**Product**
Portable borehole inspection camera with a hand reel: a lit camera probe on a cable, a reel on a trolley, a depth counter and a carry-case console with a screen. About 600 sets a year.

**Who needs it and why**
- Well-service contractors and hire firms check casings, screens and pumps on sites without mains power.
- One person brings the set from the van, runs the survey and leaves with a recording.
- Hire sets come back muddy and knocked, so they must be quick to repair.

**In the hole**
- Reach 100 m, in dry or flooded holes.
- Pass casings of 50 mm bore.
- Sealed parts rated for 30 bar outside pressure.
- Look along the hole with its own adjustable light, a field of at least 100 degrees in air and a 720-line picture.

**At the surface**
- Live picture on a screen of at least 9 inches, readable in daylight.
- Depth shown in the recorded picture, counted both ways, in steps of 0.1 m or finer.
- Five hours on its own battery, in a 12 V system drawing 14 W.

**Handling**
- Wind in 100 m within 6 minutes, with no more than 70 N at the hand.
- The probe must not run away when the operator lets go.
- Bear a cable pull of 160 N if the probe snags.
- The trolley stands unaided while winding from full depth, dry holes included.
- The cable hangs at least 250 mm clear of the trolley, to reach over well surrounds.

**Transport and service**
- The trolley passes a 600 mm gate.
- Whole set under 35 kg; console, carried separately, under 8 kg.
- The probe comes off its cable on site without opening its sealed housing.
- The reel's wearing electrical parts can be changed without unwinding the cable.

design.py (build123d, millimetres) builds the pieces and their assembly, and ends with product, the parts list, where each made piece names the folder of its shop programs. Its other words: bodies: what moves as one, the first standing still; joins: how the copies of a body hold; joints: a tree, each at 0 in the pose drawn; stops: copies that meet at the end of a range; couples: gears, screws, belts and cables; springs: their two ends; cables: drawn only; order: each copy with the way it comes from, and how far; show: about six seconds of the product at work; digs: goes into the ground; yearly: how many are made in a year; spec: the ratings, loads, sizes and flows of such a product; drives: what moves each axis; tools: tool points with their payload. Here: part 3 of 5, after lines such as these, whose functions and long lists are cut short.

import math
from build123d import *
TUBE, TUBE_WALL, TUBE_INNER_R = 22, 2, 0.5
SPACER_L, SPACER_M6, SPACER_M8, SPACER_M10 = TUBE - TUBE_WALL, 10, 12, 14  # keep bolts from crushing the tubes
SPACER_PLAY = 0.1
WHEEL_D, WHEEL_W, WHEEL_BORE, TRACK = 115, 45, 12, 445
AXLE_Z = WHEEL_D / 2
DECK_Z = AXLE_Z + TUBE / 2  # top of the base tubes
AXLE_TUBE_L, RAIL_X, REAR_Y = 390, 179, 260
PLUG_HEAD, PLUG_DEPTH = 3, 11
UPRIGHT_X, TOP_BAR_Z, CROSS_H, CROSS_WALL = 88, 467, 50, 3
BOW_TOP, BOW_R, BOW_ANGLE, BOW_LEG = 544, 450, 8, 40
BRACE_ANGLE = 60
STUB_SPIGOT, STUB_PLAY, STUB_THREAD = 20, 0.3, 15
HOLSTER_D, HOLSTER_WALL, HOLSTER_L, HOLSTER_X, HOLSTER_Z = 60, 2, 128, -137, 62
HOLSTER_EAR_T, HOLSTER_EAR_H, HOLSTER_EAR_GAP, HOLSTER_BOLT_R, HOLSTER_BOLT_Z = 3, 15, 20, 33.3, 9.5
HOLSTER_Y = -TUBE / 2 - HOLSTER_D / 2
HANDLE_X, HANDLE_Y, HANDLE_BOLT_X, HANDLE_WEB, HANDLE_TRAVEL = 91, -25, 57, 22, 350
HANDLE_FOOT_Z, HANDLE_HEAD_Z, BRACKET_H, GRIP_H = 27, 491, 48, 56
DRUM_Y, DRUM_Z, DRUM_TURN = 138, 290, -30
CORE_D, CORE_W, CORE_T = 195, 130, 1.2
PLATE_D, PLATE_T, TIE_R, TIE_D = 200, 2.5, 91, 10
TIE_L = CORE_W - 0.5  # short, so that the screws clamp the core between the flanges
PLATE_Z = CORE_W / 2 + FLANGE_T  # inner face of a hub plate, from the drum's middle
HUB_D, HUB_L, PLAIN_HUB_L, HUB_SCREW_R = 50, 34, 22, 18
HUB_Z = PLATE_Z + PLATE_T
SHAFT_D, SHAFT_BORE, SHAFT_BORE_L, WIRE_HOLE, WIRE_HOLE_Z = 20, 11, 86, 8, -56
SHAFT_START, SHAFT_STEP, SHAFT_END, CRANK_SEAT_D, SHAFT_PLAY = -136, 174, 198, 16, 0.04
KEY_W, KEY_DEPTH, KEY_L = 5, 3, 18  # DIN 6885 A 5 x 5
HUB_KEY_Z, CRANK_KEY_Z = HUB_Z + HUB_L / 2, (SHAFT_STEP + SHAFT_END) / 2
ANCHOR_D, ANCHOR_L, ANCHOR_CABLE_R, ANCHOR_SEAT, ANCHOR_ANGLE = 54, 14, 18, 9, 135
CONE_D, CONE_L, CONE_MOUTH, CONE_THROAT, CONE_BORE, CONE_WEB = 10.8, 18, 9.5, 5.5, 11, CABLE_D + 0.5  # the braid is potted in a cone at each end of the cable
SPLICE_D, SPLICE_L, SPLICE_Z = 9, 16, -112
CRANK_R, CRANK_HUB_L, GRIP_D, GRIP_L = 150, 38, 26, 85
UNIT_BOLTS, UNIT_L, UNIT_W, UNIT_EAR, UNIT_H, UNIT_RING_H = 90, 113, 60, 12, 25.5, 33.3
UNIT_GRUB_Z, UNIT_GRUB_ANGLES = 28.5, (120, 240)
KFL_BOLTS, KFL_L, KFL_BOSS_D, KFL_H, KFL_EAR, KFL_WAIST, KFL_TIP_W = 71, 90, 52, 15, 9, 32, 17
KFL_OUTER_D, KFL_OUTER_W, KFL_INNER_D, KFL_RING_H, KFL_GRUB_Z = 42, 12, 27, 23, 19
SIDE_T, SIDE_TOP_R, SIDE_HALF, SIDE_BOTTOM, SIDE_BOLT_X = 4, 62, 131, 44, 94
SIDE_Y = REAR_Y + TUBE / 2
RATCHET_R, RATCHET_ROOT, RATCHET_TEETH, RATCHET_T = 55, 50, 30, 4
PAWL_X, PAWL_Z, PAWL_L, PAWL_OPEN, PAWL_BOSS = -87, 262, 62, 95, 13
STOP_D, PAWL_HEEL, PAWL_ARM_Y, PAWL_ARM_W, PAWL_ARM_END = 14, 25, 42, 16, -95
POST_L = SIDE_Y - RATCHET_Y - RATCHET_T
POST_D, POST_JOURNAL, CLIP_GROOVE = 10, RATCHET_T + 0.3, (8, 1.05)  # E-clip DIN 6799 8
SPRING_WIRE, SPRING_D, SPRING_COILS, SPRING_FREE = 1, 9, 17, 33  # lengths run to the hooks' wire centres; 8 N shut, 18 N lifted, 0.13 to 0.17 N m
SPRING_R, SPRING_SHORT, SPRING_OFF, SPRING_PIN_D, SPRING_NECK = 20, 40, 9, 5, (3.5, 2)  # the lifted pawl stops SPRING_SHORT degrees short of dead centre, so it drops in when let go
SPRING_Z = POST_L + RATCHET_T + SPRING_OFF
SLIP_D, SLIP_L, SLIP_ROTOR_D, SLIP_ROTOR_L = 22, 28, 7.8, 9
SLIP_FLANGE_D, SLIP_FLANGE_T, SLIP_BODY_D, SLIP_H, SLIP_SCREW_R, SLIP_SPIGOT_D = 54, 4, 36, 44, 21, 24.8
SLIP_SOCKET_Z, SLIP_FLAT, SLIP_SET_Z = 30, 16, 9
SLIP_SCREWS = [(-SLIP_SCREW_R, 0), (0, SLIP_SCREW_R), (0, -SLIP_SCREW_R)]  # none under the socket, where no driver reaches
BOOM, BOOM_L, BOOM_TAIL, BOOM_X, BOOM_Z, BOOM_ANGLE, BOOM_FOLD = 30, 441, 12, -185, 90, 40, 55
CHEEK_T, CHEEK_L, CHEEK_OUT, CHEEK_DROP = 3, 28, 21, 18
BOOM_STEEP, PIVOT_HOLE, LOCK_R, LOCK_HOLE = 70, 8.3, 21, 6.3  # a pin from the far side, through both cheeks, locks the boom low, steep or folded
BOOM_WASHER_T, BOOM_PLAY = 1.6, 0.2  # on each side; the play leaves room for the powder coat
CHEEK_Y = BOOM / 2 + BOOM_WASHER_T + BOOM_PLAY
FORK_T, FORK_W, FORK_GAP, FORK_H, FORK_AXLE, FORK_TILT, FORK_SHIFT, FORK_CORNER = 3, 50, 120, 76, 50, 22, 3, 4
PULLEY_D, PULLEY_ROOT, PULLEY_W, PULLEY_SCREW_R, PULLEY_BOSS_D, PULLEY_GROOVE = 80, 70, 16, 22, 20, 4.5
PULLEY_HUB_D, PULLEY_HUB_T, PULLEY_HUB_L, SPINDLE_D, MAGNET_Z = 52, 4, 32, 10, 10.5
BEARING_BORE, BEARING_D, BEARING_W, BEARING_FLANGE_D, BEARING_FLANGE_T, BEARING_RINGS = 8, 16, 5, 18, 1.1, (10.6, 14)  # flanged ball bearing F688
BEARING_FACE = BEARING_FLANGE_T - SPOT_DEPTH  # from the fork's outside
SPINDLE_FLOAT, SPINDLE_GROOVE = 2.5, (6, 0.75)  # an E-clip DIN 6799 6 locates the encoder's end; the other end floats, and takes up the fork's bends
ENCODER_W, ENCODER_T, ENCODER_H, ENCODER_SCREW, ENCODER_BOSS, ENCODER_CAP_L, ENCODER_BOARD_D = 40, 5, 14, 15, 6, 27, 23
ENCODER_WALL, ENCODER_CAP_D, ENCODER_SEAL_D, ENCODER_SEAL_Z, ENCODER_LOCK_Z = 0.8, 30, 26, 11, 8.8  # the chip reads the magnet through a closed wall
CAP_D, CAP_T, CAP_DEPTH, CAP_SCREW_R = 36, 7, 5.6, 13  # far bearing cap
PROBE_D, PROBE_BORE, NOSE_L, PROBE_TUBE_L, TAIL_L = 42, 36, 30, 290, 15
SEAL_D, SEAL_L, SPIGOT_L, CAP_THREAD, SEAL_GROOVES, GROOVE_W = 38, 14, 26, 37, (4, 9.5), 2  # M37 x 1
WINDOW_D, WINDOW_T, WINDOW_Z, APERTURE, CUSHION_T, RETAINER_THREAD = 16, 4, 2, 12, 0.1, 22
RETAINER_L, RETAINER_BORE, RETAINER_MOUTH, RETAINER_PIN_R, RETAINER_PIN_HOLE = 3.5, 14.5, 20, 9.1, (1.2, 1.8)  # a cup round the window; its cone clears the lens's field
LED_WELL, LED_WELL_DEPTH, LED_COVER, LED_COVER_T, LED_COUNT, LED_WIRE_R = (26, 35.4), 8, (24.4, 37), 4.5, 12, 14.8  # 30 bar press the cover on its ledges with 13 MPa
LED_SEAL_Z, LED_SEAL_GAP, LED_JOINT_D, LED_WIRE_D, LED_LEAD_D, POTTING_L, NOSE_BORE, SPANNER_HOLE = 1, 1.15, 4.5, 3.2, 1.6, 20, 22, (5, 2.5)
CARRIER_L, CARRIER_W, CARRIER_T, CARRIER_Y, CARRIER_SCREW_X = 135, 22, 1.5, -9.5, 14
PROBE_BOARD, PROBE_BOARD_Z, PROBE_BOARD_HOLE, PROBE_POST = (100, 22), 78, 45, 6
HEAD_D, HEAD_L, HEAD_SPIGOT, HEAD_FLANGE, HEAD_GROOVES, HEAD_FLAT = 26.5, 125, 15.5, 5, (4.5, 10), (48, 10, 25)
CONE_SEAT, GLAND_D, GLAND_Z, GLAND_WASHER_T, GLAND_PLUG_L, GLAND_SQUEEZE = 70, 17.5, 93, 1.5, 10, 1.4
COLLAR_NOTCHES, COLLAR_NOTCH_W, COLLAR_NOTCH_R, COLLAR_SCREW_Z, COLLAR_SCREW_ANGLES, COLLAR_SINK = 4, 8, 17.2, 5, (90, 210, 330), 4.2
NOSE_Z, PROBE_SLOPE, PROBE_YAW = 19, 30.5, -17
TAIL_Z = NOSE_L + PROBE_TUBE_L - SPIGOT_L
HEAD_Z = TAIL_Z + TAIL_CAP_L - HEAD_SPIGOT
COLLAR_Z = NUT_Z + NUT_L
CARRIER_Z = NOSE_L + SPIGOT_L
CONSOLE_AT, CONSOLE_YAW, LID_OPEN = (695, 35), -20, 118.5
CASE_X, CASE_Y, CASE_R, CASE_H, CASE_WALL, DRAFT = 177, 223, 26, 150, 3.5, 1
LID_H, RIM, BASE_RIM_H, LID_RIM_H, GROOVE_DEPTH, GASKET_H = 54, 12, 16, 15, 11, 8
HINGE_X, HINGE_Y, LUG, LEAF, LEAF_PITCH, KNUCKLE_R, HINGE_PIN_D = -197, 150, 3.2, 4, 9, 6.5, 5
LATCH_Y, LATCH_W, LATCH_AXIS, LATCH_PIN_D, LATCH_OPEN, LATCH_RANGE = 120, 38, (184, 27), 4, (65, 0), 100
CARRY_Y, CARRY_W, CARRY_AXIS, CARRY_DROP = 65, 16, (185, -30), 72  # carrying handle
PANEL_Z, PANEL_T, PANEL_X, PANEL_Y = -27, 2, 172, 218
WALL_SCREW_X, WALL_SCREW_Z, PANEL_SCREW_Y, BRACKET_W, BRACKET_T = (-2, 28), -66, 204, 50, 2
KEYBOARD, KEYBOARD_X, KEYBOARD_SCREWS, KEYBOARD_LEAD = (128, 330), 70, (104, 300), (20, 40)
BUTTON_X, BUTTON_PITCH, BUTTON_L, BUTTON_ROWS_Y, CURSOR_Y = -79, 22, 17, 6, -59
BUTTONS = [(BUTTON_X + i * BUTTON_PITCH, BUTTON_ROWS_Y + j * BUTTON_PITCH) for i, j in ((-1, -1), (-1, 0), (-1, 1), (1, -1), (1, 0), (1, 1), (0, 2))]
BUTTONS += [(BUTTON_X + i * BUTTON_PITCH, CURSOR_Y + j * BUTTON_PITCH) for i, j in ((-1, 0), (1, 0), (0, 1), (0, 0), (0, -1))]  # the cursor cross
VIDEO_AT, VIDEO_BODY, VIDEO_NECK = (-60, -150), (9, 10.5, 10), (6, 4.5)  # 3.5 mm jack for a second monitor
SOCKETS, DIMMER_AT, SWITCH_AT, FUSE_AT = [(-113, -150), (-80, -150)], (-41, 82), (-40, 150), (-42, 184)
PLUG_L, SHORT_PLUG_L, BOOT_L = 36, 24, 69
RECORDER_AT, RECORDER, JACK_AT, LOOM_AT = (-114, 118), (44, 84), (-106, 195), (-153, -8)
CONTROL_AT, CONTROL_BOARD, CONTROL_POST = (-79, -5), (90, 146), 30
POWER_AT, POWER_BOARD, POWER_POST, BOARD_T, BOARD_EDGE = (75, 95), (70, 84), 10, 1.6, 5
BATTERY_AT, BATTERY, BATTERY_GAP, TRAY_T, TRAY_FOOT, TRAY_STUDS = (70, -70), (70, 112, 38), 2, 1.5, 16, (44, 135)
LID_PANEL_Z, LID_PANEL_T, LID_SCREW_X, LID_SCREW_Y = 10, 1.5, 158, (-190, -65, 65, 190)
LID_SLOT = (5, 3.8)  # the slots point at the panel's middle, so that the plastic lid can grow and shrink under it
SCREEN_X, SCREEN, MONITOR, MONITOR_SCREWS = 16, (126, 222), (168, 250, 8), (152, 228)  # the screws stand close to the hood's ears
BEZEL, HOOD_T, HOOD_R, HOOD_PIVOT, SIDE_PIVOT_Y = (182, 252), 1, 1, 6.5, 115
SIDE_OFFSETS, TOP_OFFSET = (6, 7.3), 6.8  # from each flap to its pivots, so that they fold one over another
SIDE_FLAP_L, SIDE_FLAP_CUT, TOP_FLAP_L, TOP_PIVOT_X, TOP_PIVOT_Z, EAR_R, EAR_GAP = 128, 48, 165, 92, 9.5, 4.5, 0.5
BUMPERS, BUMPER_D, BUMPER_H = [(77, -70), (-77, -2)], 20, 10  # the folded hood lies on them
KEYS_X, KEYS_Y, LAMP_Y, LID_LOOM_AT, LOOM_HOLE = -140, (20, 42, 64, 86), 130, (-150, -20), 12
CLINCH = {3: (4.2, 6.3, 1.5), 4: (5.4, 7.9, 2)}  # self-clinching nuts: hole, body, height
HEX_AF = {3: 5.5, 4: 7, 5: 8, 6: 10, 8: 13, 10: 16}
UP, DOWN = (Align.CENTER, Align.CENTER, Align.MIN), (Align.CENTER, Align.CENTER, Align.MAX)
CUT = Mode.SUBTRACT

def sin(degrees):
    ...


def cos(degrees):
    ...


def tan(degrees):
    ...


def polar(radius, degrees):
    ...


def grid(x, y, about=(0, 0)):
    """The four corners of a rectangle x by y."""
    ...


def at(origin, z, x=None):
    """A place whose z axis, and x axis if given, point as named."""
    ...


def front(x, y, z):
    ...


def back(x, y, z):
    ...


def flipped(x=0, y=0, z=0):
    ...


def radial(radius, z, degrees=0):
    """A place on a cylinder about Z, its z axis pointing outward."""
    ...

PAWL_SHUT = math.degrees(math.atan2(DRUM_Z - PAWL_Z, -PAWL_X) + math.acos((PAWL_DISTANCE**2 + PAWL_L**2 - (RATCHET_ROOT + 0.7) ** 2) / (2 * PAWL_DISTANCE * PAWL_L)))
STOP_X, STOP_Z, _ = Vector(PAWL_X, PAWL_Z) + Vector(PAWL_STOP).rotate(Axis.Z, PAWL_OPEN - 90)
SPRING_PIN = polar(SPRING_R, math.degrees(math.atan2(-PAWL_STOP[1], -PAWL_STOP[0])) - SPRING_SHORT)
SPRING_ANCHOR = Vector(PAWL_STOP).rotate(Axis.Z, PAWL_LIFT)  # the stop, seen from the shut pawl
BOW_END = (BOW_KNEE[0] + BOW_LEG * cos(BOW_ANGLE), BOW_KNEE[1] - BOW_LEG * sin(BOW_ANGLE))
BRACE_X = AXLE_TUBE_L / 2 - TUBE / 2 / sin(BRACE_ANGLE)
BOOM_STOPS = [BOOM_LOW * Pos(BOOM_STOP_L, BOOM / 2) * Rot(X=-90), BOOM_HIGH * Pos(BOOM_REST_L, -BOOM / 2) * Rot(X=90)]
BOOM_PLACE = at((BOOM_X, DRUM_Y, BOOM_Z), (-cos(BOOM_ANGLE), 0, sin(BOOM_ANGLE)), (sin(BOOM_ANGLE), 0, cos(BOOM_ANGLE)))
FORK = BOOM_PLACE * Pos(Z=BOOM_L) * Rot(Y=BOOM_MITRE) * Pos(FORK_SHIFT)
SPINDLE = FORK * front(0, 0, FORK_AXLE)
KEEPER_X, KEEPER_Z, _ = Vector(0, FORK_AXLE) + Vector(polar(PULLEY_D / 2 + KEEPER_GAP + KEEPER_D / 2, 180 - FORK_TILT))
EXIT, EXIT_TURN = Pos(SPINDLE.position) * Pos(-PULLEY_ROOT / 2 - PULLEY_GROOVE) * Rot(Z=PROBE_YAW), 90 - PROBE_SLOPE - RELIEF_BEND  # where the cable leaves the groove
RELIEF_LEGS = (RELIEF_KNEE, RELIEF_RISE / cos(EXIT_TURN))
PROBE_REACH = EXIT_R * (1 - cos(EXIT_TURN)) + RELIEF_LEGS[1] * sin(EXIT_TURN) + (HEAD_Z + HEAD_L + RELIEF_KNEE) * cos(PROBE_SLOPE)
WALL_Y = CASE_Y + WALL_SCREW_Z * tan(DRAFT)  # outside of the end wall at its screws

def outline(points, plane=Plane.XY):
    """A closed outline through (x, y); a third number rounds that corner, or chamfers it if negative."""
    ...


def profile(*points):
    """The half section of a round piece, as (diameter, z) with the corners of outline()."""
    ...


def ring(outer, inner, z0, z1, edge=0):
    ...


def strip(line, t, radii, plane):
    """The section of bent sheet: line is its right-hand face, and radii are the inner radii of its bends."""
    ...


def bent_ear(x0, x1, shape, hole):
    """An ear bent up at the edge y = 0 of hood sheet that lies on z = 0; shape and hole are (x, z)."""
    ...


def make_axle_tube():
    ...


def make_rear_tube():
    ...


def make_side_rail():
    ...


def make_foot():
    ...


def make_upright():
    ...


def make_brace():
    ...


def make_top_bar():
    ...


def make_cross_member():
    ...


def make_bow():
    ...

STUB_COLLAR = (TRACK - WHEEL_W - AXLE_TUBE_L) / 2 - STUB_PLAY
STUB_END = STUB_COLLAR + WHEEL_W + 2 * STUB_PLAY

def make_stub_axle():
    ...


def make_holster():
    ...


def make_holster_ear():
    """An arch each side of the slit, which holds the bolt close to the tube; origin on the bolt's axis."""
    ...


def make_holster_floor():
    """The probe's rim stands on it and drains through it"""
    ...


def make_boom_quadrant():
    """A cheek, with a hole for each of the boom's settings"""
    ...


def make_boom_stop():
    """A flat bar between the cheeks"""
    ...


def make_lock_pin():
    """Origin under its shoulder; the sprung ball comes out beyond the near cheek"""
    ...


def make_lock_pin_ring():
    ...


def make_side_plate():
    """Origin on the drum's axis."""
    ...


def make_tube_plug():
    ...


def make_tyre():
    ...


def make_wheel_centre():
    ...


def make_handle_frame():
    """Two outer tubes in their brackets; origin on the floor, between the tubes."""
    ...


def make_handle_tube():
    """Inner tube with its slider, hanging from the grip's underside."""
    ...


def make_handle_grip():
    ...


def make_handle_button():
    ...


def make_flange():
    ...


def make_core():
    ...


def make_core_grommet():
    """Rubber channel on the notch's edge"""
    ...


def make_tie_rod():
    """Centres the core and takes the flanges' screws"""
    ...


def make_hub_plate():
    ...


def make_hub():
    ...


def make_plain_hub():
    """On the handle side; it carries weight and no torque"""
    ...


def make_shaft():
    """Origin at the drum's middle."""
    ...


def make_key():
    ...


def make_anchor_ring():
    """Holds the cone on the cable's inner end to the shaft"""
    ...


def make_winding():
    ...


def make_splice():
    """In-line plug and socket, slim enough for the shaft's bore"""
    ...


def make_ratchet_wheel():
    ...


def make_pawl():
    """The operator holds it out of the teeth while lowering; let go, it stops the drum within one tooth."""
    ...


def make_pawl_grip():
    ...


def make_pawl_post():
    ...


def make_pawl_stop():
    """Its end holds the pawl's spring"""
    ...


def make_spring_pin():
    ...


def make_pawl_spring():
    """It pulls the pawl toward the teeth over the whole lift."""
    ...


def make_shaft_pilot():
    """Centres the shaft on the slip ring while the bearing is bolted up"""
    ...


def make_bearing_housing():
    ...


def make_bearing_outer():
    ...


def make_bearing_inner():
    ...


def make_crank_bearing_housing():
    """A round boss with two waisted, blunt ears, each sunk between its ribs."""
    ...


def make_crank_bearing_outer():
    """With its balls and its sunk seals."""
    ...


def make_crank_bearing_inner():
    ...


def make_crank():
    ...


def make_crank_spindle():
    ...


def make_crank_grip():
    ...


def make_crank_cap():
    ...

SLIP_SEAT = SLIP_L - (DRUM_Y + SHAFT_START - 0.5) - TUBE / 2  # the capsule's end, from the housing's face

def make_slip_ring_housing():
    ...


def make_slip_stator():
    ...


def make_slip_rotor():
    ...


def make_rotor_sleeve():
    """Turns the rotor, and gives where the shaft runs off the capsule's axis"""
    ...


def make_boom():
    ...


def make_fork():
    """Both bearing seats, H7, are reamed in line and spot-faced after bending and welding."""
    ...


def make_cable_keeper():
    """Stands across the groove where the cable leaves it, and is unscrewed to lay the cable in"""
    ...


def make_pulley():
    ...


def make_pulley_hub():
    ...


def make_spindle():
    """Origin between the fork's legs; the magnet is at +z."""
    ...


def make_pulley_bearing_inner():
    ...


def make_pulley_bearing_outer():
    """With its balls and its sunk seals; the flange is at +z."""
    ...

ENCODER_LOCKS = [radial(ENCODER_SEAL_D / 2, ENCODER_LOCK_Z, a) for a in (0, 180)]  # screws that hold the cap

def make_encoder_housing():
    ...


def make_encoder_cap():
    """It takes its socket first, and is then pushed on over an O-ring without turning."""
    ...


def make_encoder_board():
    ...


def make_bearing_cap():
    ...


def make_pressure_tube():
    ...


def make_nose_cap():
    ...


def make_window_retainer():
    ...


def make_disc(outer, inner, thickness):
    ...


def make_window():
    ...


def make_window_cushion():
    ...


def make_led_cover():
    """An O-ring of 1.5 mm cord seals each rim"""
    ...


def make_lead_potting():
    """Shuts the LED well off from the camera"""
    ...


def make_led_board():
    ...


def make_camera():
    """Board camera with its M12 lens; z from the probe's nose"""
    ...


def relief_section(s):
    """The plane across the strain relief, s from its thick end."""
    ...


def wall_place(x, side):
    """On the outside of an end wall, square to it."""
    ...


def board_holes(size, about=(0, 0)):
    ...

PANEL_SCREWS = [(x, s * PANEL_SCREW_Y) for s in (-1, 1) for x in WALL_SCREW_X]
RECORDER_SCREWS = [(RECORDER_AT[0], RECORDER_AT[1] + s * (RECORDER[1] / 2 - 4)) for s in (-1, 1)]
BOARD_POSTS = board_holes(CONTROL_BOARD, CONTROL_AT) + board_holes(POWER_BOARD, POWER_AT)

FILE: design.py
BRACKET_HOLES = [place for x in (x - sum(WALL_SCREW_X) / 2 for x in WALL_SCREW_X) for place in (Pos(x, PANEL_SCREW_Y), Pos(Z=PANEL_T - PANEL_Z) * wall_place(x, 1) * Pos(Z=-CASE_WALL))]
LID_SCREWS = [(s * LID_SCREW_X, y) for s in (-1, 1) for y in LID_SCREW_Y]

def make_panel():
    holes = [(4.5, PANEL_SCREWS), (12.2, BUTTONS + SOCKETS + [FUSE_AT]), (7.2, [DIMMER_AT]), (16.2, [SWITCH_AT]), (8.2, [JACK_AT]), (6.2, [VIDEO_AT]), (LOOM_HOLE, [LOOM_AT, KEYBOARD_LEAD]),
             (CLINCH[3][0], BOARD_POSTS + RECORDER_SCREWS), (3, grid(*TRAY_STUDS, BATTERY_AT)), (3.4, grid(*KEYBOARD_SCREWS, (KEYBOARD_X, 0)))]
    with BuildPart() as panel:
        with BuildSketch():
            RectangleRounded(2 * PANEL_X, 2 * PANEL_Y, CASE_R - 4)
            for d, places in holes:
                with Locations(*places):
                    Circle(d / 2, mode=CUT)
            with Locations(RECORDER_AT):
                RectangleRounded(RECORDER[0] - 5, RECORDER[1] - 17, 1, mode=CUT)
        extrude(amount=PANEL_T)
    return panel.part


def make_panel_bracket():
    """Origin under the panel, on the case's middle line; it lies against the drafted end wall"""
    drop = PANEL_Z - PANEL_T - WALL_SCREW_Z
    corner, leg = WALL_Y - CASE_WALL + drop * tan(DRAFT), drop + 10
    with BuildPart() as bracket:
        extrude(strip([(corner - leg * tan(DRAFT), -leg), (corner, 0), (PANEL_SCREW_Y - 10, 0)], BRACKET_T, [BRACKET_T], Plane.YZ), amount=BRACKET_W / 2, both=True)
        with Locations(*BRACKET_HOLES):
            Cylinder(CLINCH[4][0] / 2, 4 * BRACKET_T, mode=CUT)
    return bracket.part


def make_battery_tray():
    half, deep = BATTERY[1] / 2 + 2, BATTERY_GAP + BATTERY[2] + TRAY_T
    line = [(-half - TRAY_T - TRAY_FOOT, -TRAY_T), (-half - TRAY_T, -TRAY_T), (-half - TRAY_T, -deep), (half + TRAY_T, -deep), (half + TRAY_T, -TRAY_T), (half + TRAY_T + TRAY_FOOT, -TRAY_T)]
    with BuildPart() as tray:
        extrude(strip(line, TRAY_T, [TRAY_T] * 4, Plane.YZ), amount=BATTERY[0] / 2, both=True)
        with Locations(*grid(*TRAY_STUDS)):
            Hole(1.8)
    return tray.part


def make_battery_pad():
    """At its free thickness"""
    with BuildPart() as pad:
        Box(BATTERY[0] - 14, BATTERY[1] - 14, 1.5 * BATTERY_GAP, align=UP)
    return pad.part


def make_control_board():
    with BuildPart() as board:
        with BuildSketch():
            RectangleRounded(*CONTROL_BOARD, 3)
            with Locations(*board_holes(CONTROL_BOARD)):
                Circle(1.6, mode=CUT)
        extrude(amount=BOARD_T)
    return board.part


def make_power_board():
    with BuildPart() as board:
        with BuildSketch():
            RectangleRounded(*POWER_BOARD, 3)
            with Locations(*board_holes(POWER_BOARD)):
                Circle(1.6, mode=CUT)
        extrude(amount=BOARD_T)
    return board.part


def make_keyboard():
    pitch = 22
    rows = [[1] * 14, [1] * 13 + [1.5], [1.5] + [1] * 13, [1.8] + [1] * 11 + [1.7], [2.2] + [1] * 10 + [2.3], [1] * 4 + [5.5] + [1] * 5]
    with BuildPart() as keyboard:
        with BuildSketch():
            RectangleRounded(*KEYBOARD, 5)
        extrude(amount=5)
        with BuildSketch(Plane.XY.offset(5)):
            for k, row in enumerate(rows):
                unit, y = (KEYBOARD[1] - 11) / sum(row), 5.5 - KEYBOARD[1] / 2
                for keys in row:
                    with Locations((17 - KEYBOARD[0] / 2 + 19.5 * k - 2 * (k > 0), y + keys * unit / 2)):
                        RectangleRounded(pitch - 5.5 if k else 11, keys * unit - 3.5, 2)
                    y += keys * unit
        extrude(amount=2.5)
        with Locations(*grid(*KEYBOARD_SCREWS)):
            Cylinder(1.5, 4.6, align=UP, mode=CUT)
    return keyboard.part


def make_button():
    with BuildPart() as button:
        revolve(profile((0, -BUTTON_L), (10, -BUTTON_L), (10, -12), (12, -12), (12, 0), (14, 0), (14, 1.5, -0.8), (9, 1.5), (9, 3.5, 1.5), (0, 3.5)), Axis.Z)
        with Locations((0, 0, -BUTTON_L)), GridLocations(0, 5, 1, 2):  # solder lugs
            Box(2, 0.5, 3, align=DOWN)
    return button.part


def make_panel_nut(d, flats, height=2):
    with BuildPart() as nut:
        with BuildSketch():
            RegularPolygon(flats / 2, 6, major_radius=False)
            Circle(d / 2, mode=CUT)
        extrude(amount=height)
    return nut.part


def make_socket():
    """GX12 socket, fitted from the front."""
    with BuildPart() as socket:
        revolve(profile((0, -8), (8, -8), (8, -5.5), (12, -5.5), (12, 0), (12, 9, -0.4), (9.6, 9), (9.6, 3), (0, 3)), Axis.Z)
        with BuildSketch():
            RegularPolygon(7, 6, major_radius=False)
            Circle(5, mode=CUT)
        extrude(amount=2.5)
        with Locations((0, 4.8, 3)):  # keyway
            Box(1.6, 1.2, 6, align=UP, mode=CUT)
    return socket.part


def make_plug(length):
    """GX12 plug; origin as its socket's."""
    with BuildPart() as plug:
        revolve(profile((0, 3), (9.5, 3), (9.5, 9), (10.6, 9), (10.6, 10.5), (9.5, 10.5), (9.5, 17.5), (12.5, 17.5), (12.5, length - 5), (10, length - 4.5), (10, length - 4), (13, length - 4),
                        (13, length, -1), (0, length)), Axis.Z)
    return plug.part


def make_camera_plug():
    """Metal shell, with a screw for its insert and a two-screw cable clamp."""
    clamp_z = PLUG_L - 2
    with BuildPart() as plug:
        add(make_plug(PLUG_L))
        with BuildSketch(Plane.YZ):
            with Locations((0, clamp_z)):
                SlotOverall(18, 4)
        extrude(amount=2.5, both=True)
        with Locations(*[at((x, y, z), (1, 0, 0), (0, 0, 1)) for x, y, z in ((2.5, -7, clamp_z), (2.5, 7, clamp_z), (5.7, 0, 20))]):
            Cylinder(1.8, 1.5, align=UP)
            with Locations((0, 0, 1.5)):
                Box(4, 0.5, 1.2, mode=CUT)
    return plug.part


def make_counter_plug():
    """Moulded on, with a long ribbed boot."""
    start, ribs = SHORT_PLUG_L, 9
    pitch = (BOOT_L - start) / ribs
    crests = [(12.5 - 0.6 * k, start + k * pitch) for k in range(ribs)]
    with BuildPart() as plug:
        add(make_plug(start))
        revolve(profile((0, start), *[p for d, z in crests for p in ((d - 1.4, z), (d - 1.4, z + 1.5), (d, z + 1.5), (d - 0.4, z + pitch))], (0, BOOT_L)), Axis.Z)
    return plug.part


def make_plug_ring():
    with BuildPart() as nut:
        revolve(profile((12, 4), (15, 4, -0.5), (15, 12, -0.5), (9.6, 12), (9.6, 10.5), (12, 10.5)), Axis.Z)
    return nut.part


def make_pot_body():
    with BuildPart() as body:
        revolve(profile((0, -9), (16.5, -9), (16.5, 0), (7, 0), (7, 6), (6.05, 6), (6.05, -2), (10.1, -2), (10.1, -5), (0, -5)), Axis.Z)
        with Locations((0, 10, -1)):
            Box(15, 8, 1.2)
    return body.part


def make_pot_shaft():
    with BuildPart() as shaft:
        revolve(profile((0, -4.9), (10, -4.9), (10, -2.1), (6, -2.1), (6, 15, -0.4), (0, 15)), Axis.Z)
        with Locations((1.5, 0, 8)):
            Box(3, 8, 8, align=(Align.MIN, Align.CENTER, Align.MIN), mode=CUT)
    return shaft.part


def make_knob():
    with BuildPart() as knob:
        revolve(profile((14, 0), (32, 0), (32, 2), (27, 4), (26, 15), (0, 15), (0, 12), (5.98, 12), (5.98, 4), (14, 4)), Axis.Z)
        with Locations((1.5, 0, 5.2)):  # flat for the D shaft
            Box(2, 6, 7, align=(Align.MIN, Align.CENTER, Align.MIN))
        with Locations((0, 0, 4)), PolarLocations(14.5, 18):
            Cylinder(1.8, 12, align=UP, mode=CUT)
    return knob.part


def make_main_switch():
    with BuildPart() as switch:
        revolve(profile((0, -24), (13, -24), (13, -16), (16, -16), (16, 0), (19, 0), (19, 4, -1), (15, 4), (15, 10, 1.5), (0, 10)), Axis.Z)
    return switch.part


def make_fuse_holder():
    with BuildPart() as holder:
        revolve(profile((0, -28), (10, -28), (10, -10), (12, -10), (12, 0), (15, 0), (15, 4), (12, 4), (11, 15, 1.5), (0, 15)), Axis.Z)
    return holder.part


def make_jack():
    with BuildPart() as jack:
        revolve(profile((0, -13), (6.5, -13), (6.5, -8), (8, -8), (8, 0), (10, 0), (10, 2), (5.7, 2), (5.7, -7), (2, -7), (2, 1), (0, 1)), Axis.Z)
    return jack.part


def make_video_socket():
    """Its body seats under the panel, on z = 0."""
    neck, length = VIDEO_NECK
    with BuildPart() as socket:
        Box(*VIDEO_BODY, align=DOWN)
        revolve(ring(neck, 0, 0, length, -0.2), Axis.Z)
        with Locations((0, 0, length)):
            Hole(1.8, 14)
        with Locations((0, 0, -VIDEO_BODY[2])), GridLocations(5.6, 0, 2, 1):  # solder tags
            Box(1.2, 0.3, 3.5, align=DOWN)
    return socket.part


def make_jack_cap():
    with BuildPart() as cap:
        revolve(profile((2.4, -2), (5.74, -2), (5.74, 2), (13, 2), (13, 6, 1), (0, 6), (0, 2), (2.4, 2)), Axis.Z)
        with BuildSketch(Plane.XY.offset(2)):  # tab
            with Locations((8, 0)):
                SlotOverall(10, 5)
        extrude(amount=1.5)
    return cap.part


def make_recorder():
    with BuildPart() as recorder:
        with BuildSketch():
            RectangleRounded(*RECORDER, 2)
            with GridLocations(0, RECORDER[1] - 8, 1, 2):
                Circle(1.7, mode=CUT)
        extrude(amount=2)
        with BuildSketch():
            RectangleRounded(RECORDER[0] - 6, RECORDER[1] - 18, 2)
        extrude(amount=-62)
        with Locations((0, 0, 2)):
            Box(22, 44, 4, align=DOWN, mode=CUT)
    return recorder.part


def make_recorder_ports():
    with BuildPart() as ports:
        Box(22, 44, 3.5, align=UP)
        with Locations((-5, 0, 1)):  # SD card
            Box(2.5, 25, 3, align=UP, mode=CUT)
        with Locations((5, 0, 1)):  # USB A
            Box(5.2, 12.6, 3, align=UP, mode=CUT)
    return ports.part


def make_lid_panel():
    holes = [(3.4, grid(*MONITOR_SCREWS, (SCREEN_X, 0))), (8.4, [(KEYS_X, y) for y in KEYS_Y + (LAMP_Y,)]), (LOOM_HOLE, [LID_LOOM_AT]), (3.4, KEY_SCREWS)]
    with BuildPart() as panel:
        with BuildSketch():
            RectangleRounded(2 * PANEL_X, 2 * PANEL_Y, CASE_R - 4)
            with Locations((SCREEN_X, 0)):
                RectangleRounded(SCREEN[0] + 2, SCREEN[1] + 2, 2, mode=CUT)
            for d, places in holes:
                with Locations(*places):
                    Circle(d / 2, mode=CUT)
            with Locations(*[Pos(x, y) * Rot(Z=math.degrees(math.atan2(y, x))) for x, y in LID_SCREWS]):
                SlotOverall(*LID_SLOT, mode=CUT)
        extrude(amount=LID_PANEL_T)
    return panel.part


KEY_SCREWS = [(KEYS_X, KEYS_Y[0] - 14), (KEYS_X, LAMP_Y + 14)]


def make_monitor():
    with BuildPart() as monitor:
        Box(*MONITOR, align=UP)
        Box(SCREEN[0] + 9, SCREEN[1] + 9, 2.5, align=UP, mode=CUT)
        with Locations(*grid(*MONITOR_SCREWS)):
            Cylinder(1.5, 6, align=UP, mode=CUT)
    return monitor.part


def make_screen():
    with BuildPart() as screen:
        Box(SCREEN[0] + 6, SCREEN[1] + 6, 1.2, align=UP)
    return screen.part


def make_screen_bed():
    """The foam frame that the glass lies on"""
    with BuildPart() as bed:
        Box(SCREEN[0] + 6, SCREEN[1] + 6, 1, align=UP)
        Box(SCREEN[0] - 4, SCREEN[1] - 4, 1, align=UP, mode=CUT)
    return bed.part


def make_display_driver():
    with BuildPart() as driver:
        with Locations(*grid(52, 82)):
            Cylinder(2.5, 4, align=UP)
        with Locations((0, 0, 4)):
            Box(60, 90, BOARD_T, align=UP)
            Box(20, 20, 4.5, align=UP)
        with Locations((-25, -20, 4), (25, 0, 4), (-25, 25, 4)):  # sockets
            Box(6, 22, 7, align=UP)
    return driver.part


def make_monitor_keys():
    """Key board behind the lid panel; origin on the panel's back, on the lid's middle line."""
    with BuildPart() as keys:
        with Locations((0, (KEY_SCREWS[0][1] + KEY_SCREWS[1][1]) / 2, 5)):
            Box(16, KEY_SCREWS[1][1] - KEY_SCREWS[0][1] + 10, BOARD_T, align=UP)
        with Locations(*[(0, y) for _, y in KEY_SCREWS]):
            Cylinder(3, 5, align=UP)
            Cylinder(1.5, 10, align=UP, mode=CUT)
        with Locations(*[(0, y, 5) for y in KEYS_Y]):
            Cylinder(4, 15, align=DOWN)
    return keys.part


def make_lamp():
    with BuildPart() as lamp:
        revolve(profile((0, 5), (8, 5), (8, -8, 3.5), (0, -8)), Axis.Z)
    return lamp.part


def make_bezel():
    """Origin at the screen's middle; z toward the viewer."""
    x, y = BEZEL[0] / 2, BEZEL[1] / 2
    with BuildPart() as bezel:
        with BuildSketch():
            Rectangle(*BEZEL)
            RectangleRounded(*SCREEN, 2, mode=CUT)
            with Locations(*grid(*MONITOR_SCREWS)):
                Circle(1.7, mode=CUT)
        extrude(amount=HOOD_T)
        ear = bent_ear(-EAR_R, EAR_R, [(EAR_R, HOOD_PIVOT + EAR_R, 4), (-EAR_R, HOOD_PIVOT + EAR_R, 4)], (0, HOOD_PIVOT))
        with Locations(*[Pos(s * x, side * SIDE_PIVOT_Y) * Rot(Z=-90 * s) for s in (-1, 1) for side in (-1, 1)]):
            add(ear)
        corner, top = TOP_PIVOT_X - x, TOP_PIVOT_Z + EAR_R
        with Locations((-TOP_PIVOT_X, y)):
            top_ear = add(bent_ear(corner, corner + 14, [(EAR_R, top, 4), (-EAR_R, top, 4), (-EAR_R, TOP_PIVOT_Z - 3.5, 2)], (0, TOP_PIVOT_Z)))
        mirror(top_ear, Plane.XZ)
    return bezel.part


def make_bumper():
    with BuildPart() as bumper:
        revolve(profile((0, 0), (BUMPER_D, 0), (15.5, -BUMPER_H, 3), (0, -BUMPER_H)), Axis.Z)
    return bumper.part


SIDE_HALF_W = BEZEL[0] / 2 + HOOD_T + EAR_GAP
TOP_HALF_W = BEZEL[1] / 2 + HOOD_T + EAR_GAP
# No flap stops near its pivots: the side flaps open against the top flap's lips, and the top flap swings up until it lies on the lid's rim
SIDE_FLAP_OUT = [math.degrees(math.atan2(TOP_HALF_W + HOOD_R - SIDE_PIVOT_Y - offset, SIDE_FLAP_L)) for offset in SIDE_OFFSETS]
TOP_FLAP_UP = 90 - math.degrees(math.asin((TOP_OFFSET + LID_PANEL_Z - TOP_PIVOT_Z) / (CASE_X + RIM - CASE_WALL - SCREEN_X - TOP_PIVOT_X)))


def side_flap(offset):
    """Outer face on z = 0; x runs from the pivots to the free edge."""
    root, shape = -EAR_R, [(EAR_R, offset + EAR_R, 4), (-EAR_R, offset + EAR_R, 4.4)]
    with BuildPart(mode=Mode.PRIVATE) as flap:
        extrude(outline([(root, SIDE_HALF_W), (16, SIDE_HALF_W), (SIDE_FLAP_L, SIDE_HALF_W - SIDE_FLAP_CUT, 3), (SIDE_FLAP_L, -SIDE_HALF_W, 3), (root, -SIDE_HALF_W)]),
                amount=HOOD_T, dir=(0, 0, 1))
        with Locations((0, SIDE_HALF_W)):
            ear = add(bent_ear(root, 14, shape, (0, offset)))
        mirror(ear, Plane.XZ)
    return flap.part


def make_near_flap():
    return side_flap(SIDE_OFFSETS[0])


def make_far_flap():
    with BuildPart() as flap:
        mirror(side_flap(SIDE_OFFSETS[1]), Plane.XZ)
    return flap.part


def make_top_flap():
    """Outer face on z = 0, with a lip down each side; x runs from the pivots to the free edge. Its root is notched to pass the side flaps' ears."""
    notch, tongue, lip = 7, SIDE_PIVOT_Y - 18, TOP_OFFSET + EAR_R
    shape = [(TOP_FLAP_L - 10, lip, 3), (-EAR_R, lip, 4), (-EAR_R, TOP_OFFSET - EAR_R, 4)]
    half = [(-EAR_R, tongue, 2), (notch, tongue, 2), (notch, TOP_HALF_W), (TOP_FLAP_L, TOP_HALF_W)]
    with BuildPart() as flap:
        extrude(outline(half + [(x, -y, *r) for x, y, *r in half[::-1]]), amount=HOOD_T, dir=(0, 0, 1))
        with Locations((0, TOP_HALF_W)):
            side = add(bent_ear(notch, TOP_FLAP_L, shape, (0, TOP_OFFSET)))
        mirror(side, Plane.XZ)
    return flap.part


# Standard parts
def make_screw(d, length, head):
    """A "cap", "button" or "hex" head on z = 0, the shank toward -z."""
    height = {"cap": d, "button": 0.55 * d, "hex": {6: 4, 8: 5.3, 10: 6.4}.get(d)}[head]
    across = {2: 3.8, 3: 5.5, 5: 8.5, 6: 10}.get(d) if head == "cap" else 1.9 * d
    with BuildPart() as screw:
        revolve(profile((0, -length), (d, -length, -0.12 * d), (d, 0), (0, 0)), Axis.Z)
        if head == "hex":
            with BuildSketch():
                RegularPolygon(HEX_AF[d] / 2, 6, major_radius=False)
            extrude(amount=height)
        else:
            revolve(profile((0, 0), (across, 0), (across, height, -0.1 * d if head == "cap" else 0.45 * d), (0, height)), Axis.Z)
            with BuildSketch(Plane.XY.offset(height)):
                RegularPolygon(d * (0.4 if head == "cap" else 0.31), 6, major_radius=False)
            extrude(amount=-height / 2, mode=CUT)
    return screw.part


def make_set_screw(d, length):
    with BuildPart() as screw:
        revolve(profile((0, -length), (d, -length, -0.12 * d), (d, 0), (0, 0)), Axis.Z)
        with BuildSketch():
            RegularPolygon(d / 4, 6, major_radius=False)
        extrude(amount=-0.4 * length, mode=CUT)
    return screw.part


def make_lock_nut(d):
    metal, height = {3: (2.4, 4), 6: (5.2, 7), 8: (6.8, 9.2), 10: (8.4, 11.4)}[d]
    with BuildPart() as nut:
        add(make_panel_nut(d, HEX_AF[d], metal))
        revolve(profile((d, metal), (0.94 * HEX_AF[d], metal), (0.8 * HEX_AF[d], height), (d, height)), Axis.Z)
    return nut.part


def make_clinch_nut(d):
    shank, body, height = CLINCH[d]
    with BuildPart() as nut:
        revolve(profile((d, -0.9), (shank, -0.9), (shank, 0), (body, 0), (body, height), (d, height)), Axis.Z)
    return nut.part


def make_e_clip(groove, thickness):
    with BuildPart() as clip:
        with BuildSketch():
            Circle(groove)
            Circle(groove / 2, mode=CUT)
            Rectangle(groove, 0.82 * groove, align=(Align.MIN, Align.CENTER), mode=CUT)
        extrude(amount=thickness)
    return clip.part


def make_insert(d, length):
    with BuildPart() as insert:
        revolve(ring(d + 1, d, -length, 0), Axis.Z)
    return insert.part


def make_o_ring(bore, cord):
    with BuildPart() as seal:
        Torus((bore + cord) / 2, cord / 2)
    return seal.part


def make_rivet(d, grip):
    with BuildPart() as rivet:
        with BuildSketch(Plane.XZ):
            with BuildLine():
                Polyline((0.875 * d, 0), (d / 2, 0), (d / 2, -grip), (0.875 * d, -grip))
                TangentArc((0, -grip - 0.6 * d), (0.875 * d, -grip), tangent=(1, 0))
                Line((0, -grip - 0.6 * d), (0, 0.6 * d))
                TangentArc((0, 0.6 * d), (0.875 * d, 0), tangent=(1, 0))
            make_face()
        revolve(axis=Axis.Z)
    return rivet.part


# Where the units stand
SIDES, FRONT_Y = (-1, 1), -TUBE / 2
AXLES = [at((s * AXLE_TUBE_L / 2, 0, AXLE_Z), (s, 0, 0), (0, 1, 0)) for s in SIDES]
WHEELS = [axle * Pos(Z=STUB_COLLAR + STUB_PLAY + WHEEL_W / 2) for axle in AXLES]
HOLSTER = Pos(HOLSTER_X, HOLSTER_Y, HOLSTER_Z)
HOLSTER_EARS = [HOLSTER * at((s * HOLSTER_EAR_GAP / 2, -HOLSTER_BOLT_R, HOLSTER_BOLT_Z), (s, 0, 0), (0, 1, 0)) for s in SIDES]
HANDLE_BOLTS = [(s * HANDLE_BOLT_X, z) for z in (AXLE_Z, TOP_BAR_Z) for s in SIDES]
DRUM = at((0, DRUM_Y, DRUM_Z), (0, 1, 0), (cos(DRUM_TURN), 0, sin(DRUM_TURN)))
DRUM_ENDS = [DRUM * flipped(), DRUM]  # handle side, crank side
HUB_SCREWS = [Pos(*polar(HUB_SCREW_R, 45 + 90 * k)) for k in range(4)]
TIE_RODS = [Pos(*polar(TIE_R, 90 * k)) for k in range(4)]
UNITS = [back(0, TUBE / 2, DRUM_Z), back(0, SIDE_Y + SIDE_T, DRUM_Z)]
CROSS_SEATS = [front(s * UNIT_BOLTS / 2, TUBE / 2 - CROSS_WALL, DRUM_Z) for s in SIDES]  # inside the rear wall: the bolts clamp it through their spacers
ANCHOR = DRUM * Rot(Z=ANCHOR_ANGLE)
SHAFT_R = (SHAFT_D - SHAFT_PLAY) / 2
CRANK = DRUM * Pos(Z=SHAFT_STEP)
CRANK_PIN = CRANK * Pos(CRANK_R, 0, CRANK_HUB_L - 2)
POST = front(PAWL_X, SIDE_Y, PAWL_Z)
PAWL = POST * Pos(Z=POST_L) * Rot(Z=PAWL_SHUT - 90)
SPRING_WAY = Vector(SPRING_PIN) - SPRING_ANCHOR
SPRING = PAWL * at(SPRING_ANCHOR + (0, 0, SPRING_Z - POST_L), SPRING_WAY, SPRING_WAY.rotate(Axis.Z, 90)) * Pos(Z=-(SPRING_NECK[0] + SPRING_WIRE) / 2)
SLIP = front(0, FRONT_Y, DRUM_Z)
SLIP_SPLICE = SLIP * Pos(-5, 0, SLIP_SEAT + 2)
SLIP_SOCKET = SLIP * radial(SLIP_FLAT, SLIP_SOCKET_Z)
BOOM_FOOT = front(BOOM_X, DRUM_Y, BOOM_Z)
LOCK = BOOM_PLACE * back(0, CHEEK_Y + CHEEK_T, LOCK_R)
KEEPER = FORK * front(KEEPER_X, FORK_GAP / 2 - FORK_T, KEEPER_Z)
PULLEY, PULLEY_HUB = SPINDLE, SPINDLE * Pos(Z=-PULLEY_W / 2 - PULLEY_HUB_T)
ENCODER, FAR_CAP = SPINDLE * Pos(Z=FORK_GAP / 2), SPINDLE * flipped(z=-FORK_GAP / 2)
PULLEY_BEARINGS = [side * Pos(Z=BEARING_FACE - BEARING_W) for side in (ENCODER, FAR_CAP)]
ENCODER_SOCKET = ENCODER * Pos(Z=ENCODER_BOSS + ENCODER_CAP_L)
PROBE = EXIT * Pos(-PROBE_REACH, 0, NOSE_Z - EXIT.position.Z) * Rot(Y=90 - PROBE_SLOPE) * Rot(Z=270)
TAIL, HEAD, COLLAR, CARRIER = (PROBE * Pos(Z=z) for z in (TAIL_Z, HEAD_Z, COLLAR_Z, CARRIER_Z))
COLLAR_SCREWS = [COLLAR * radial(HEAD_D / 2 + 3, COLLAR_SCREW_Z, a) for a in COLLAR_SCREW_ANGLES]
CARRIER_WEB = CARRIER * at((0, CARRIER_Y, PROBE_BOARD_Z), (0, 1, 0), (0, 0, 1))
CONES = [HEAD * Pos(Z=CONE_SEAT - CONE_L), ANCHOR * Pos(ANCHOR_CABLE_R, 0, ANCHOR_SEAT - CONE_L)]
RELIEF = HEAD * Pos(Z=HEAD_L) * Rot(Z=-90)
RELIEF_END = RELIEF * relief_section(sum(RELIEF_LEGS)).location
CABLE_END = RELIEF_END * Rot(Z=-90)
CONSOLE = Pos(*CONSOLE_AT, CASE_H) * Rot(Z=CONSOLE_YAW)
PANEL, UNDER = CONSOLE * Pos(Z=PANEL_Z), CONSOLE * Pos(Z=PANEL_Z - PANEL_T)
LID = CONSOLE * Pos(HINGE_X) * Rot(Y=-LID_OPEN) * Pos(-HINGE_X)
LID_BACK = LID * Pos(Z=LID_PANEL_Z + LID_PANEL_T)
LATCHES = [LID * Pos(LATCH_AXIS[0], s * LATCH_Y, LATCH_AXIS[1]) * Rot(Y=-angle) * at((0, 0, 0), (1, 0, 0), (0, 0, -1)) for s, angle in zip(SIDES, LATCH_OPEN)]
CARRY = CONSOLE * at((CARRY_AXIS[0], 0, CARRY_AXIS[1]), (1, 0, 0), (0, 0, -1))
FACE = LID * Pos(SCREEN_X, 0, LID_PANEL_Z) * Rot(Y=180)
SIDE_FLAPS = [FACE * at((0, s * (SIDE_PIVOT_Y + offset), HOOD_PIVOT), (0, -s, 0), (0, 0, 1)) for s, offset in zip(SIDES, SIDE_OFFSETS)]
TOP_FLAP = FACE * at((-TOP_PIVOT_X - TOP_OFFSET, 0, TOP_PIVOT_Z), (1, 0, 0), (0, 0, 1))
HOOD_PIVOTS = [FACE * at((end * (SIDE_HALF_W + HOOD_R), s * SIDE_PIVOT_Y, HOOD_PIVOT), (end, 0, 0)) for s in SIDES for end in SIDES]
HOOD_PIVOTS += [FACE * at((-TOP_PIVOT_X, s * (TOP_HALF_W + HOOD_R), TOP_PIVOT_Z), (0, s, 0)) for s in SIDES]
BRACKETS = [UNDER * Pos(sum(WALL_SCREW_X) / 2) * Rot(Z=90 - 90 * s) for s in SIDES]

if __name__ == "__main__":
    washer_8, nut_8, socket, nut_12 = make_disc(16, 8.4, 1.6), make_lock_nut(8), make_socket(), make_panel_nut(12, 14)
    cap_3x6, cap_3x8, cap_5x12, set_3x5, set_6x12 = make_screw(3, 6, "cap"), make_screw(3, 8, "cap"), make_screw(5, 12, "cap"), make_set_screw(3, 5), make_set_screw(6, 12)
    washer_10, nut_10 = make_disc(20, 10.5, 2), make_lock_nut(10)
    button_3x6, button_4x8, button = make_screw(3, 6, "button"), make_screw(4, 8, "button"), make_button()
    assembly = Compound(children=[
        at((0, 0, AXLE_Z), (1, 0, 0), (0, 0, -1)) * make_axle_tube(),  # Axle tube-1
        at((0, REAR_Y, AXLE_Z), (1, 0, 0), (0, 1, 0)) * make_rear_tube(),  # Rear tube-1
        *[at((s * RAIL_X, 0, AXLE_Z), (0, 1, 0), (s, 0, 0)) * make_side_rail() for s in SIDES],  # Side rail
        *[Pos(s * RAIL_X, REAR_Y, PLUG_HEAD) * make_foot() for s in SIDES],  # Foot
        *[at((s * UPRIGHT_X, 0, DECK_Z), (0, 0, 1), (s, 0, 0)) * make_upright() for s in SIDES],  # Upright
        *[at((s * BRACE_X, 0, DECK_Z), (-s * cos(BRACE_ANGLE), 0, sin(BRACE_ANGLE)), (s * sin(BRACE_ANGLE), 0, cos(BRACE_ANGLE))) * make_brace() for s in SIDES],  # Brace
        at((0, 0, TOP_BAR_Z), (1, 0, 0), (0, 0, -1)) * make_top_bar(),  # Top bar-1
        at((0, 0, DRUM_Z), (1, 0, 0), (0, 0, -1)) * make_cross_member(),  # Cross member-1
        front(0, 0, BOW_TOP) * make_bow(),  # Bow-1
        *[axle * make_stub_axle() for axle in AXLES],  # Stub axle
        HOLSTER * make_holster(),  # Holster-1
        *[ear * make_holster_ear() for ear in HOLSTER_EARS],  # Holster ear
        HOLSTER * make_holster_floor(),  # Holster floor-1
        HOLSTER_EARS[0] * Pos(Z=HOLSTER_EAR_T) * make_screw(6, 35, "hex"),  # Holster bolt-1
        HOLSTER_EARS[1] * Pos(Z=HOLSTER_EAR_T) * make_lock_nut(6),  # Holster nut-1

        *[BOOM_FOOT * Pos(Z=z) * make_boom_quadrant() for z in (-CHEEK_Y - CHEEK_T, CHEEK_Y)],  # Boom quadrant
        *[BOOM_FOOT * stop * make_boom_stop() for stop in BOOM_STOPS],  # Boom stop
        *[flipped(s * RAIL_X, REAR_Y, PLUG_HEAD) * make_tube_plug() for s in SIDES],  # Tube plug
        *[at((s * BOW_END[0], 0, BOW_TOP + BOW_END[1]), (s * cos(BOW_ANGLE), 0, -sin(BOW_ANGLE)), (0, 1, 0)) * make_tube_plug() for s in SIDES],  # Tube plug
        *[wheel * make_tyre() for wheel in WHEELS],  # Tyre
        *[wheel * make_wheel_centre() for wheel in WHEELS],  # Wheel centre
        *[axle * Pos(Z=STUB_END) * washer_10 for axle in AXLES],  # Axle washer
        *[axle * Pos(Z=STUB_END + 2) * nut_10 for axle in AXLES],  # Axle nut
        Pos(0, HANDLE_Y) * make_handle_frame(),  # Handle frame-1
        *[Pos(s * HANDLE_X, HANDLE_Y, HANDLE_HEAD_Z) * make_handle_tube() for s in SIDES],  # Handle tube
        Pos(0, HANDLE_Y, HANDLE_HEAD_Z) * make_handle_grip(),  # Handle grip-1
        Pos(0, HANDLE_Y, HANDLE_HEAD_Z + GRIP_H - 9) * make_handle_button(),  # Handle button-1
        *[back(x, FRONT_Y, z) * make_disc(SPACER_M6 - SPACER_PLAY, 6.4, SPACER_L) for x, z in HANDLE_BOLTS],  # Handle spacer
        *[front(x, FRONT_Y - HANDLE_WEB, z) * make_screw(6, 55, "hex") for x, z in HANDLE_BOLTS],  # Handle bolt
        *[back(x, TUBE / 2, z) * make_lock_nut(6) for x, z in HANDLE_BOLTS],  # Handle nut
        DRUM * make_shaft(),  # Shaft-1
        *[end * Pos(Z=CORE_W / 2) * Rot(Z=turn) * make_flange() for end, turn in zip(DRUM_ENDS, (180, 270))],  # Flange
        DRUM * make_core(),  # Core-1
        DRUM * make_winding(),  # Cable winding-1
        DRUM * make_core_grommet(),  # Core grommet-1
        *[end * Pos(Z=PLATE_Z) * make_hub_plate() for end in DRUM_ENDS],  # Hub plate
        DRUM_ENDS[0] * Pos(Z=HUB_Z) * make_plain_hub(),  # Plain hub-1
        DRUM_ENDS[1] * Pos(Z=HUB_Z) * make_hub(),  # Hub-1
        *[end * hole * flipped(z=PLATE_Z) * cap_5x12 for end in DRUM_ENDS for hole in HUB_SCREWS],  # Hub screw
        *[end * radial(SHAFT_R + 12, HUB_Z + length / 2, 180) * set_6x12 for end, length in zip(DRUM_ENDS, (PLAIN_HUB_L, HUB_L))],  # Hub set screw
        *[DRUM * radial(d / 2 - KEY_DEPTH, z) * make_key() for d, z in ((SHAFT_D, HUB_KEY_Z), (CRANK_SEAT_D, CRANK_KEY_Z))],  # Key
        *[DRUM * rod * Pos(Z=(TIE_L - CORE_W) / 2) * make_tie_rod() for rod in TIE_RODS],  # Tie rod
        *[end * rod * Pos(Z=HUB_Z) * cap_5x12 for end in DRUM_ENDS for rod in TIE_RODS],  # Tie screw
        ANCHOR * make_anchor_ring(),  # Anchor ring-1
        ANCHOR * radial(SHAFT_R + 12, ANCHOR_L / 2, 180) * set_6x12,  # Anchor screw-1
        *[place * make_splice() for place in (DRUM * Pos(Z=SPLICE_Z), SLIP_SPLICE)],  # Cable splice
        DRUM * flipped(z=HUB_Z + HUB_L + RATCHET_T) * make_ratchet_wheel(),  # Ratchet wheel-1
        *[DRUM * hole * Pos(Z=HUB_Z + HUB_L + RATCHET_T) * cap_5x12 for hole in HUB_SCREWS],  # Ratchet screw
        UNITS[0] * make_bearing_housing(),  # Bearing housing-1
        UNITS[0] * make_bearing_outer(),  # Bearing outer ring-1
        UNITS[0] * make_bearing_inner(),  # Bearing inner ring-1
        *[UNITS[0] * radial(SHAFT_R + 5, UNIT_GRUB_Z, a) * make_set_screw(6, 5) for a in UNIT_GRUB_ANGLES],  # Bearing set screw
        UNITS[1] * make_crank_bearing_housing(),  # Crank bearing housing-1
        UNITS[1] * make_crank_bearing_outer(),  # Crank bearing outer ring-1
        UNITS[1] * make_crank_bearing_inner(),  # Crank bearing inner ring-1
        *[UNITS[1] * radial(SHAFT_R + 5, KFL_GRUB_Z, a) * make_set_screw(5, 5) for a in UNIT_GRUB_ANGLES],  # Crank bearing set screw
        *[seat * make_disc(SPACER_M10 - SPACER_PLAY, 10.5, SPACER_L) for seat in CROSS_SEATS],  # Cross member spacer
        *[front(s * SIDE_BOLT_X, SIDE_Y, AXLE_Z) * make_disc(SPACER_M8 - SPACER_PLAY, 8.4, SPACER_L) for s in SIDES],  # Tube spacer
        *[seat * Pos(Z=SPACER_L) * washer_10 for seat in CROSS_SEATS],  # Cross member washer
        *[seat * Pos(Z=SPACER_L + 2) * make_screw(10, 50, "hex") for seat in CROSS_SEATS],  # Cross member bolt
        *[UNITS[0] * Pos(s * UNIT_BOLTS / 2, 0, UNIT_EAR) * nut_10 for s in SIDES],  # Bearing nut
        *[front(s * KFL_BOLTS / 2, SIDE_Y, DRUM_Z) * make_screw(8, 25, "hex") for s in SIDES],  # Bearing bolt
        *[UNITS[1] * Pos(s * KFL_BOLTS / 2, 0, KFL_EAR) * nut_8 for s in SIDES],  # Crank bearing nut
        front(0, SIDE_Y + SIDE_T, DRUM_Z) * make_side_plate(),  # Side plate-1
        *[back(x, SIDE_Y + SIDE_T, z) * washer_8 for x, z in ((-SIDE_BOLT_X, AXLE_Z), (SIDE_BOLT_X, AXLE_Z), (PAWL_X, PAWL_Z))],  # Side plate washer
        *[back(s * SIDE_BOLT_X, SIDE_Y + SIDE_T + 1.6, AXLE_Z) * make_screw(8, 40, "hex") for s in SIDES],  # Side plate bolt
        *[front(s * SIDE_BOLT_X, REAR_Y - TUBE / 2, AXLE_Z) * nut_8 for s in SIDES],  # Side plate nut
        POST * make_pawl_post(),  # Pawl post-1
        back(PAWL_X, SIDE_Y + SIDE_T + 1.6, PAWL_Z) * make_screw(8, 16, "hex"),  # Post bolt-1
        PAWL * make_pawl(),  # Pawl-1
        PAWL * at((PAWL_ARM_END + 40, PAWL_ARM_Y, RATCHET_T / 2), (-1, 0, 0), (0, 1, 0)) * make_pawl_grip(),  # Pawl grip-1
        POST * Pos(Z=POST_L + POST_JOURNAL) * make_e_clip(CLIP_GROOVE[0], 1),  # Pawl clip-1
        PAWL * Pos(SPRING_PIN) * make_spring_pin(),  # Spring pin-1
        SPRING * make_pawl_spring(),  # Pawl spring-1
        front(STOP_X, SIDE_Y, STOP_Z) * make_pawl_stop(),  # Pawl stop-1
        back(STOP_X, SIDE_Y + SIDE_T, STOP_Z) * make_screw(6, 16, "hex"),  # Stop bolt-1
        CRANK * make_crank(),  # Crank-1
        CRANK_PIN * make_crank_spindle(),  # Crank spindle-1
        CRANK_PIN * make_crank_grip(),  # Crank grip-1
        DRUM * Pos(Z=SHAFT_END + 0.5) * make_disc(18, 6.4, 1.6),  # Crank washer-1
        DRUM * Pos(Z=SHAFT_END + 2.1) * make_screw(6, 12, "cap"),  # Crank screw-1
        CRANK * Pos(Z=CRANK_HUB_L) * make_crank_cap(),  # Crank cap-1
        UNITS[0] * make_shaft_pilot(),  # Shaft pilot-1
        DRUM * Pos(Z=SHAFT_START - 0.5) * make_slip_stator(),  # Slip ring stator-1
        DRUM * Pos(Z=SHAFT_START - 0.5) * make_slip_rotor(),  # Slip ring rotor-1
        DRUM * Pos(Z=SHAFT_START) * make_rotor_sleeve(),  # Rotor sleeve-1
        SLIP * make_slip_ring_housing(),  # Slip ring housing-1
        SLIP * radial(SLIP_D / 2 + 5, SLIP_SET_Z, -45) * set_3x5,  # Stator screw-1
        *[SLIP * Pos(*xy, SLIP_FLANGE_T) * cap_3x8 for xy in SLIP_SCREWS],  # Housing screw
        SLIP_SOCKET * socket,  # Hub socket-1
        SLIP_SOCKET * make_camera_plug(),  # Camera plug-1
        SLIP_SOCKET * make_plug_ring(),  # Camera plug ring-1
        BOOM_PLACE * make_boom(),  # Boom-1
        BOOM_FOOT * Pos(Z=CHEEK_Y + CHEEK_T) * make_screw(8, 50, "hex"),  # Boom bolt-1
        BOOM_FOOT * flipped(z=-CHEEK_Y - CHEEK_T) * nut_8,  # Boom nut-1
        *[back(BOOM_X, DRUM_Y + y, BOOM_Z) * washer_8 for y in (-BOOM / 2 - BOOM_WASHER_T, BOOM / 2)],  # Boom washer
        LOCK * make_lock_pin(),  # Lock pin-1
        LOCK * make_lock_pin_ring(),  # Lock pin ring-1
        FORK * make_fork(),  # Fork-1
        KEEPER * make_cable_keeper(),  # Cable keeper-1
        KEEPER * flipped(z=-FORK_T) * cap_5x12,  # Keeper screw-1
        PULLEY * make_pulley(),  # Pulley-1
        PULLEY_HUB * make_pulley_hub(),  # Pulley hub-1
        *[PULLEY * Pos(*polar(PULLEY_SCREW_R, 45 + 90 * k), PULLEY_W / 2 - 2) * make_screw(3, 18, "cap") for k in range(4)],  # Pulley screw
        PULLEY_HUB * radial(SPINDLE_D / 2 + 4.985, PULLEY_HUB_L - 6, 90) * make_set_screw(4, 5),  # Pulley set screw-1
        SPINDLE * make_spindle(),  # Spindle-1
        ENCODER * Pos(Z=MAGNET_Z - 3) * make_disc(6, 0, 3),  # Magnet-1
        *[seat * make_pulley_bearing_inner() for seat in PULLEY_BEARINGS],  # Pulley bearing inner
        *[seat * make_pulley_bearing_outer() for seat in PULLEY_BEARINGS],  # Pulley bearing outer
        ENCODER * Pos(Z=BEARING_FACE + 0.05) * make_e_clip(SPINDLE_GROOVE[0], 0.7),  # Spindle clip-1
        ENCODER * make_encoder_housing(),  # Encoder housing-1
        *[ENCODER * Pos(x, y, ENCODER_T) * cap_3x8 for x, y in grid(2 * ENCODER_SCREW, 2 * ENCODER_SCREW)],  # Encoder screw
        ENCODER * flipped(z=ENCODER_H + BOARD_T) * make_encoder_board(),  # Encoder board-1
        ENCODER * Pos(Z=ENCODER_SEAL_Z + GROOVE_W / 2) * make_o_ring(23.5, 1.5),  # Encoder seal-1
        ENCODER * Pos(Z=ENCODER_BOSS) * make_encoder_cap(),  # Encoder cap-1
        *[ENCODER * lock * Pos(Z=(ENCODER_CAP_D - ENCODER_SEAL_D) / 2) * make_screw(2, 5, "cap") for lock in ENCODER_LOCKS],  # Encoder cap screw
        ENCODER_SOCKET * socket,  # Encoder socket-1
        ENCODER_SOCKET * make_plug(SHORT_PLUG_L),  # Encoder plug-1
        ENCODER_SOCKET * make_plug_ring(),  # Encoder plug ring-1
        FAR_CAP * make_bearing_cap(),  # Bearing cap-1
        *[FAR_CAP * Pos(*polar(CAP_SCREW_R, 90 * k), CAP_T) * make_screw(3, 10, "cap") for k in range(4)],  # Bearing cap screw
        PROBE * make_nose_cap(),  # Nose cap-1
        PROBE * make_window_retainer(),  # Window retainer-1
        PROBE * Pos(Z=WINDOW_Z) * make_window(),  # Window-1
        PROBE * Pos(Z=WINDOW_Z + WINDOW_T) * make_window_cushion(),  # Window cushion-1
        PROBE * Pos(Z=RETAINER_L + 1.2) * make_o_ring(WINDOW_D, 1.5),  # Window seal-1
        PROBE * make_led_cover(),  # LED cover-1
        PROBE * Pos(Z=LED_SEAL_Z + GROOVE_W / 2) * make_o_ring(34.5, 1.5),  # Outer LED seal-1
        PROBE * Pos(Z=LED_SEAL_Z + GROOVE_W / 2) * make_o_ring(24, 1.5),  # Inner LED seal-1
        PROBE * flipped(z=LED_WELL_DEPTH) * make_led_board(),  # LED board-1
        PROBE * Pos(0, LED_WIRE_R, CARRIER_Z - POTTING_L) * make_lead_potting(),  # Lead potting-1
        PROBE * Pos(Z=NOSE_L) * make_pressure_tube(),  # Pressure tube-1
        *[PROBE * Pos(Z=NOSE_L + z + GROOVE_W / 2) * make_o_ring(35.5, 1.5) for z in SEAL_GROOVES],  # Housing seal
        *[TAIL * Pos(Z=SPIGOT_L - z - GROOVE_W / 2) * make_o_ring(35.5, 1.5) for z in SEAL_GROOVES],  # Housing seal
        PROBE * make_camera(),  # Camera-1
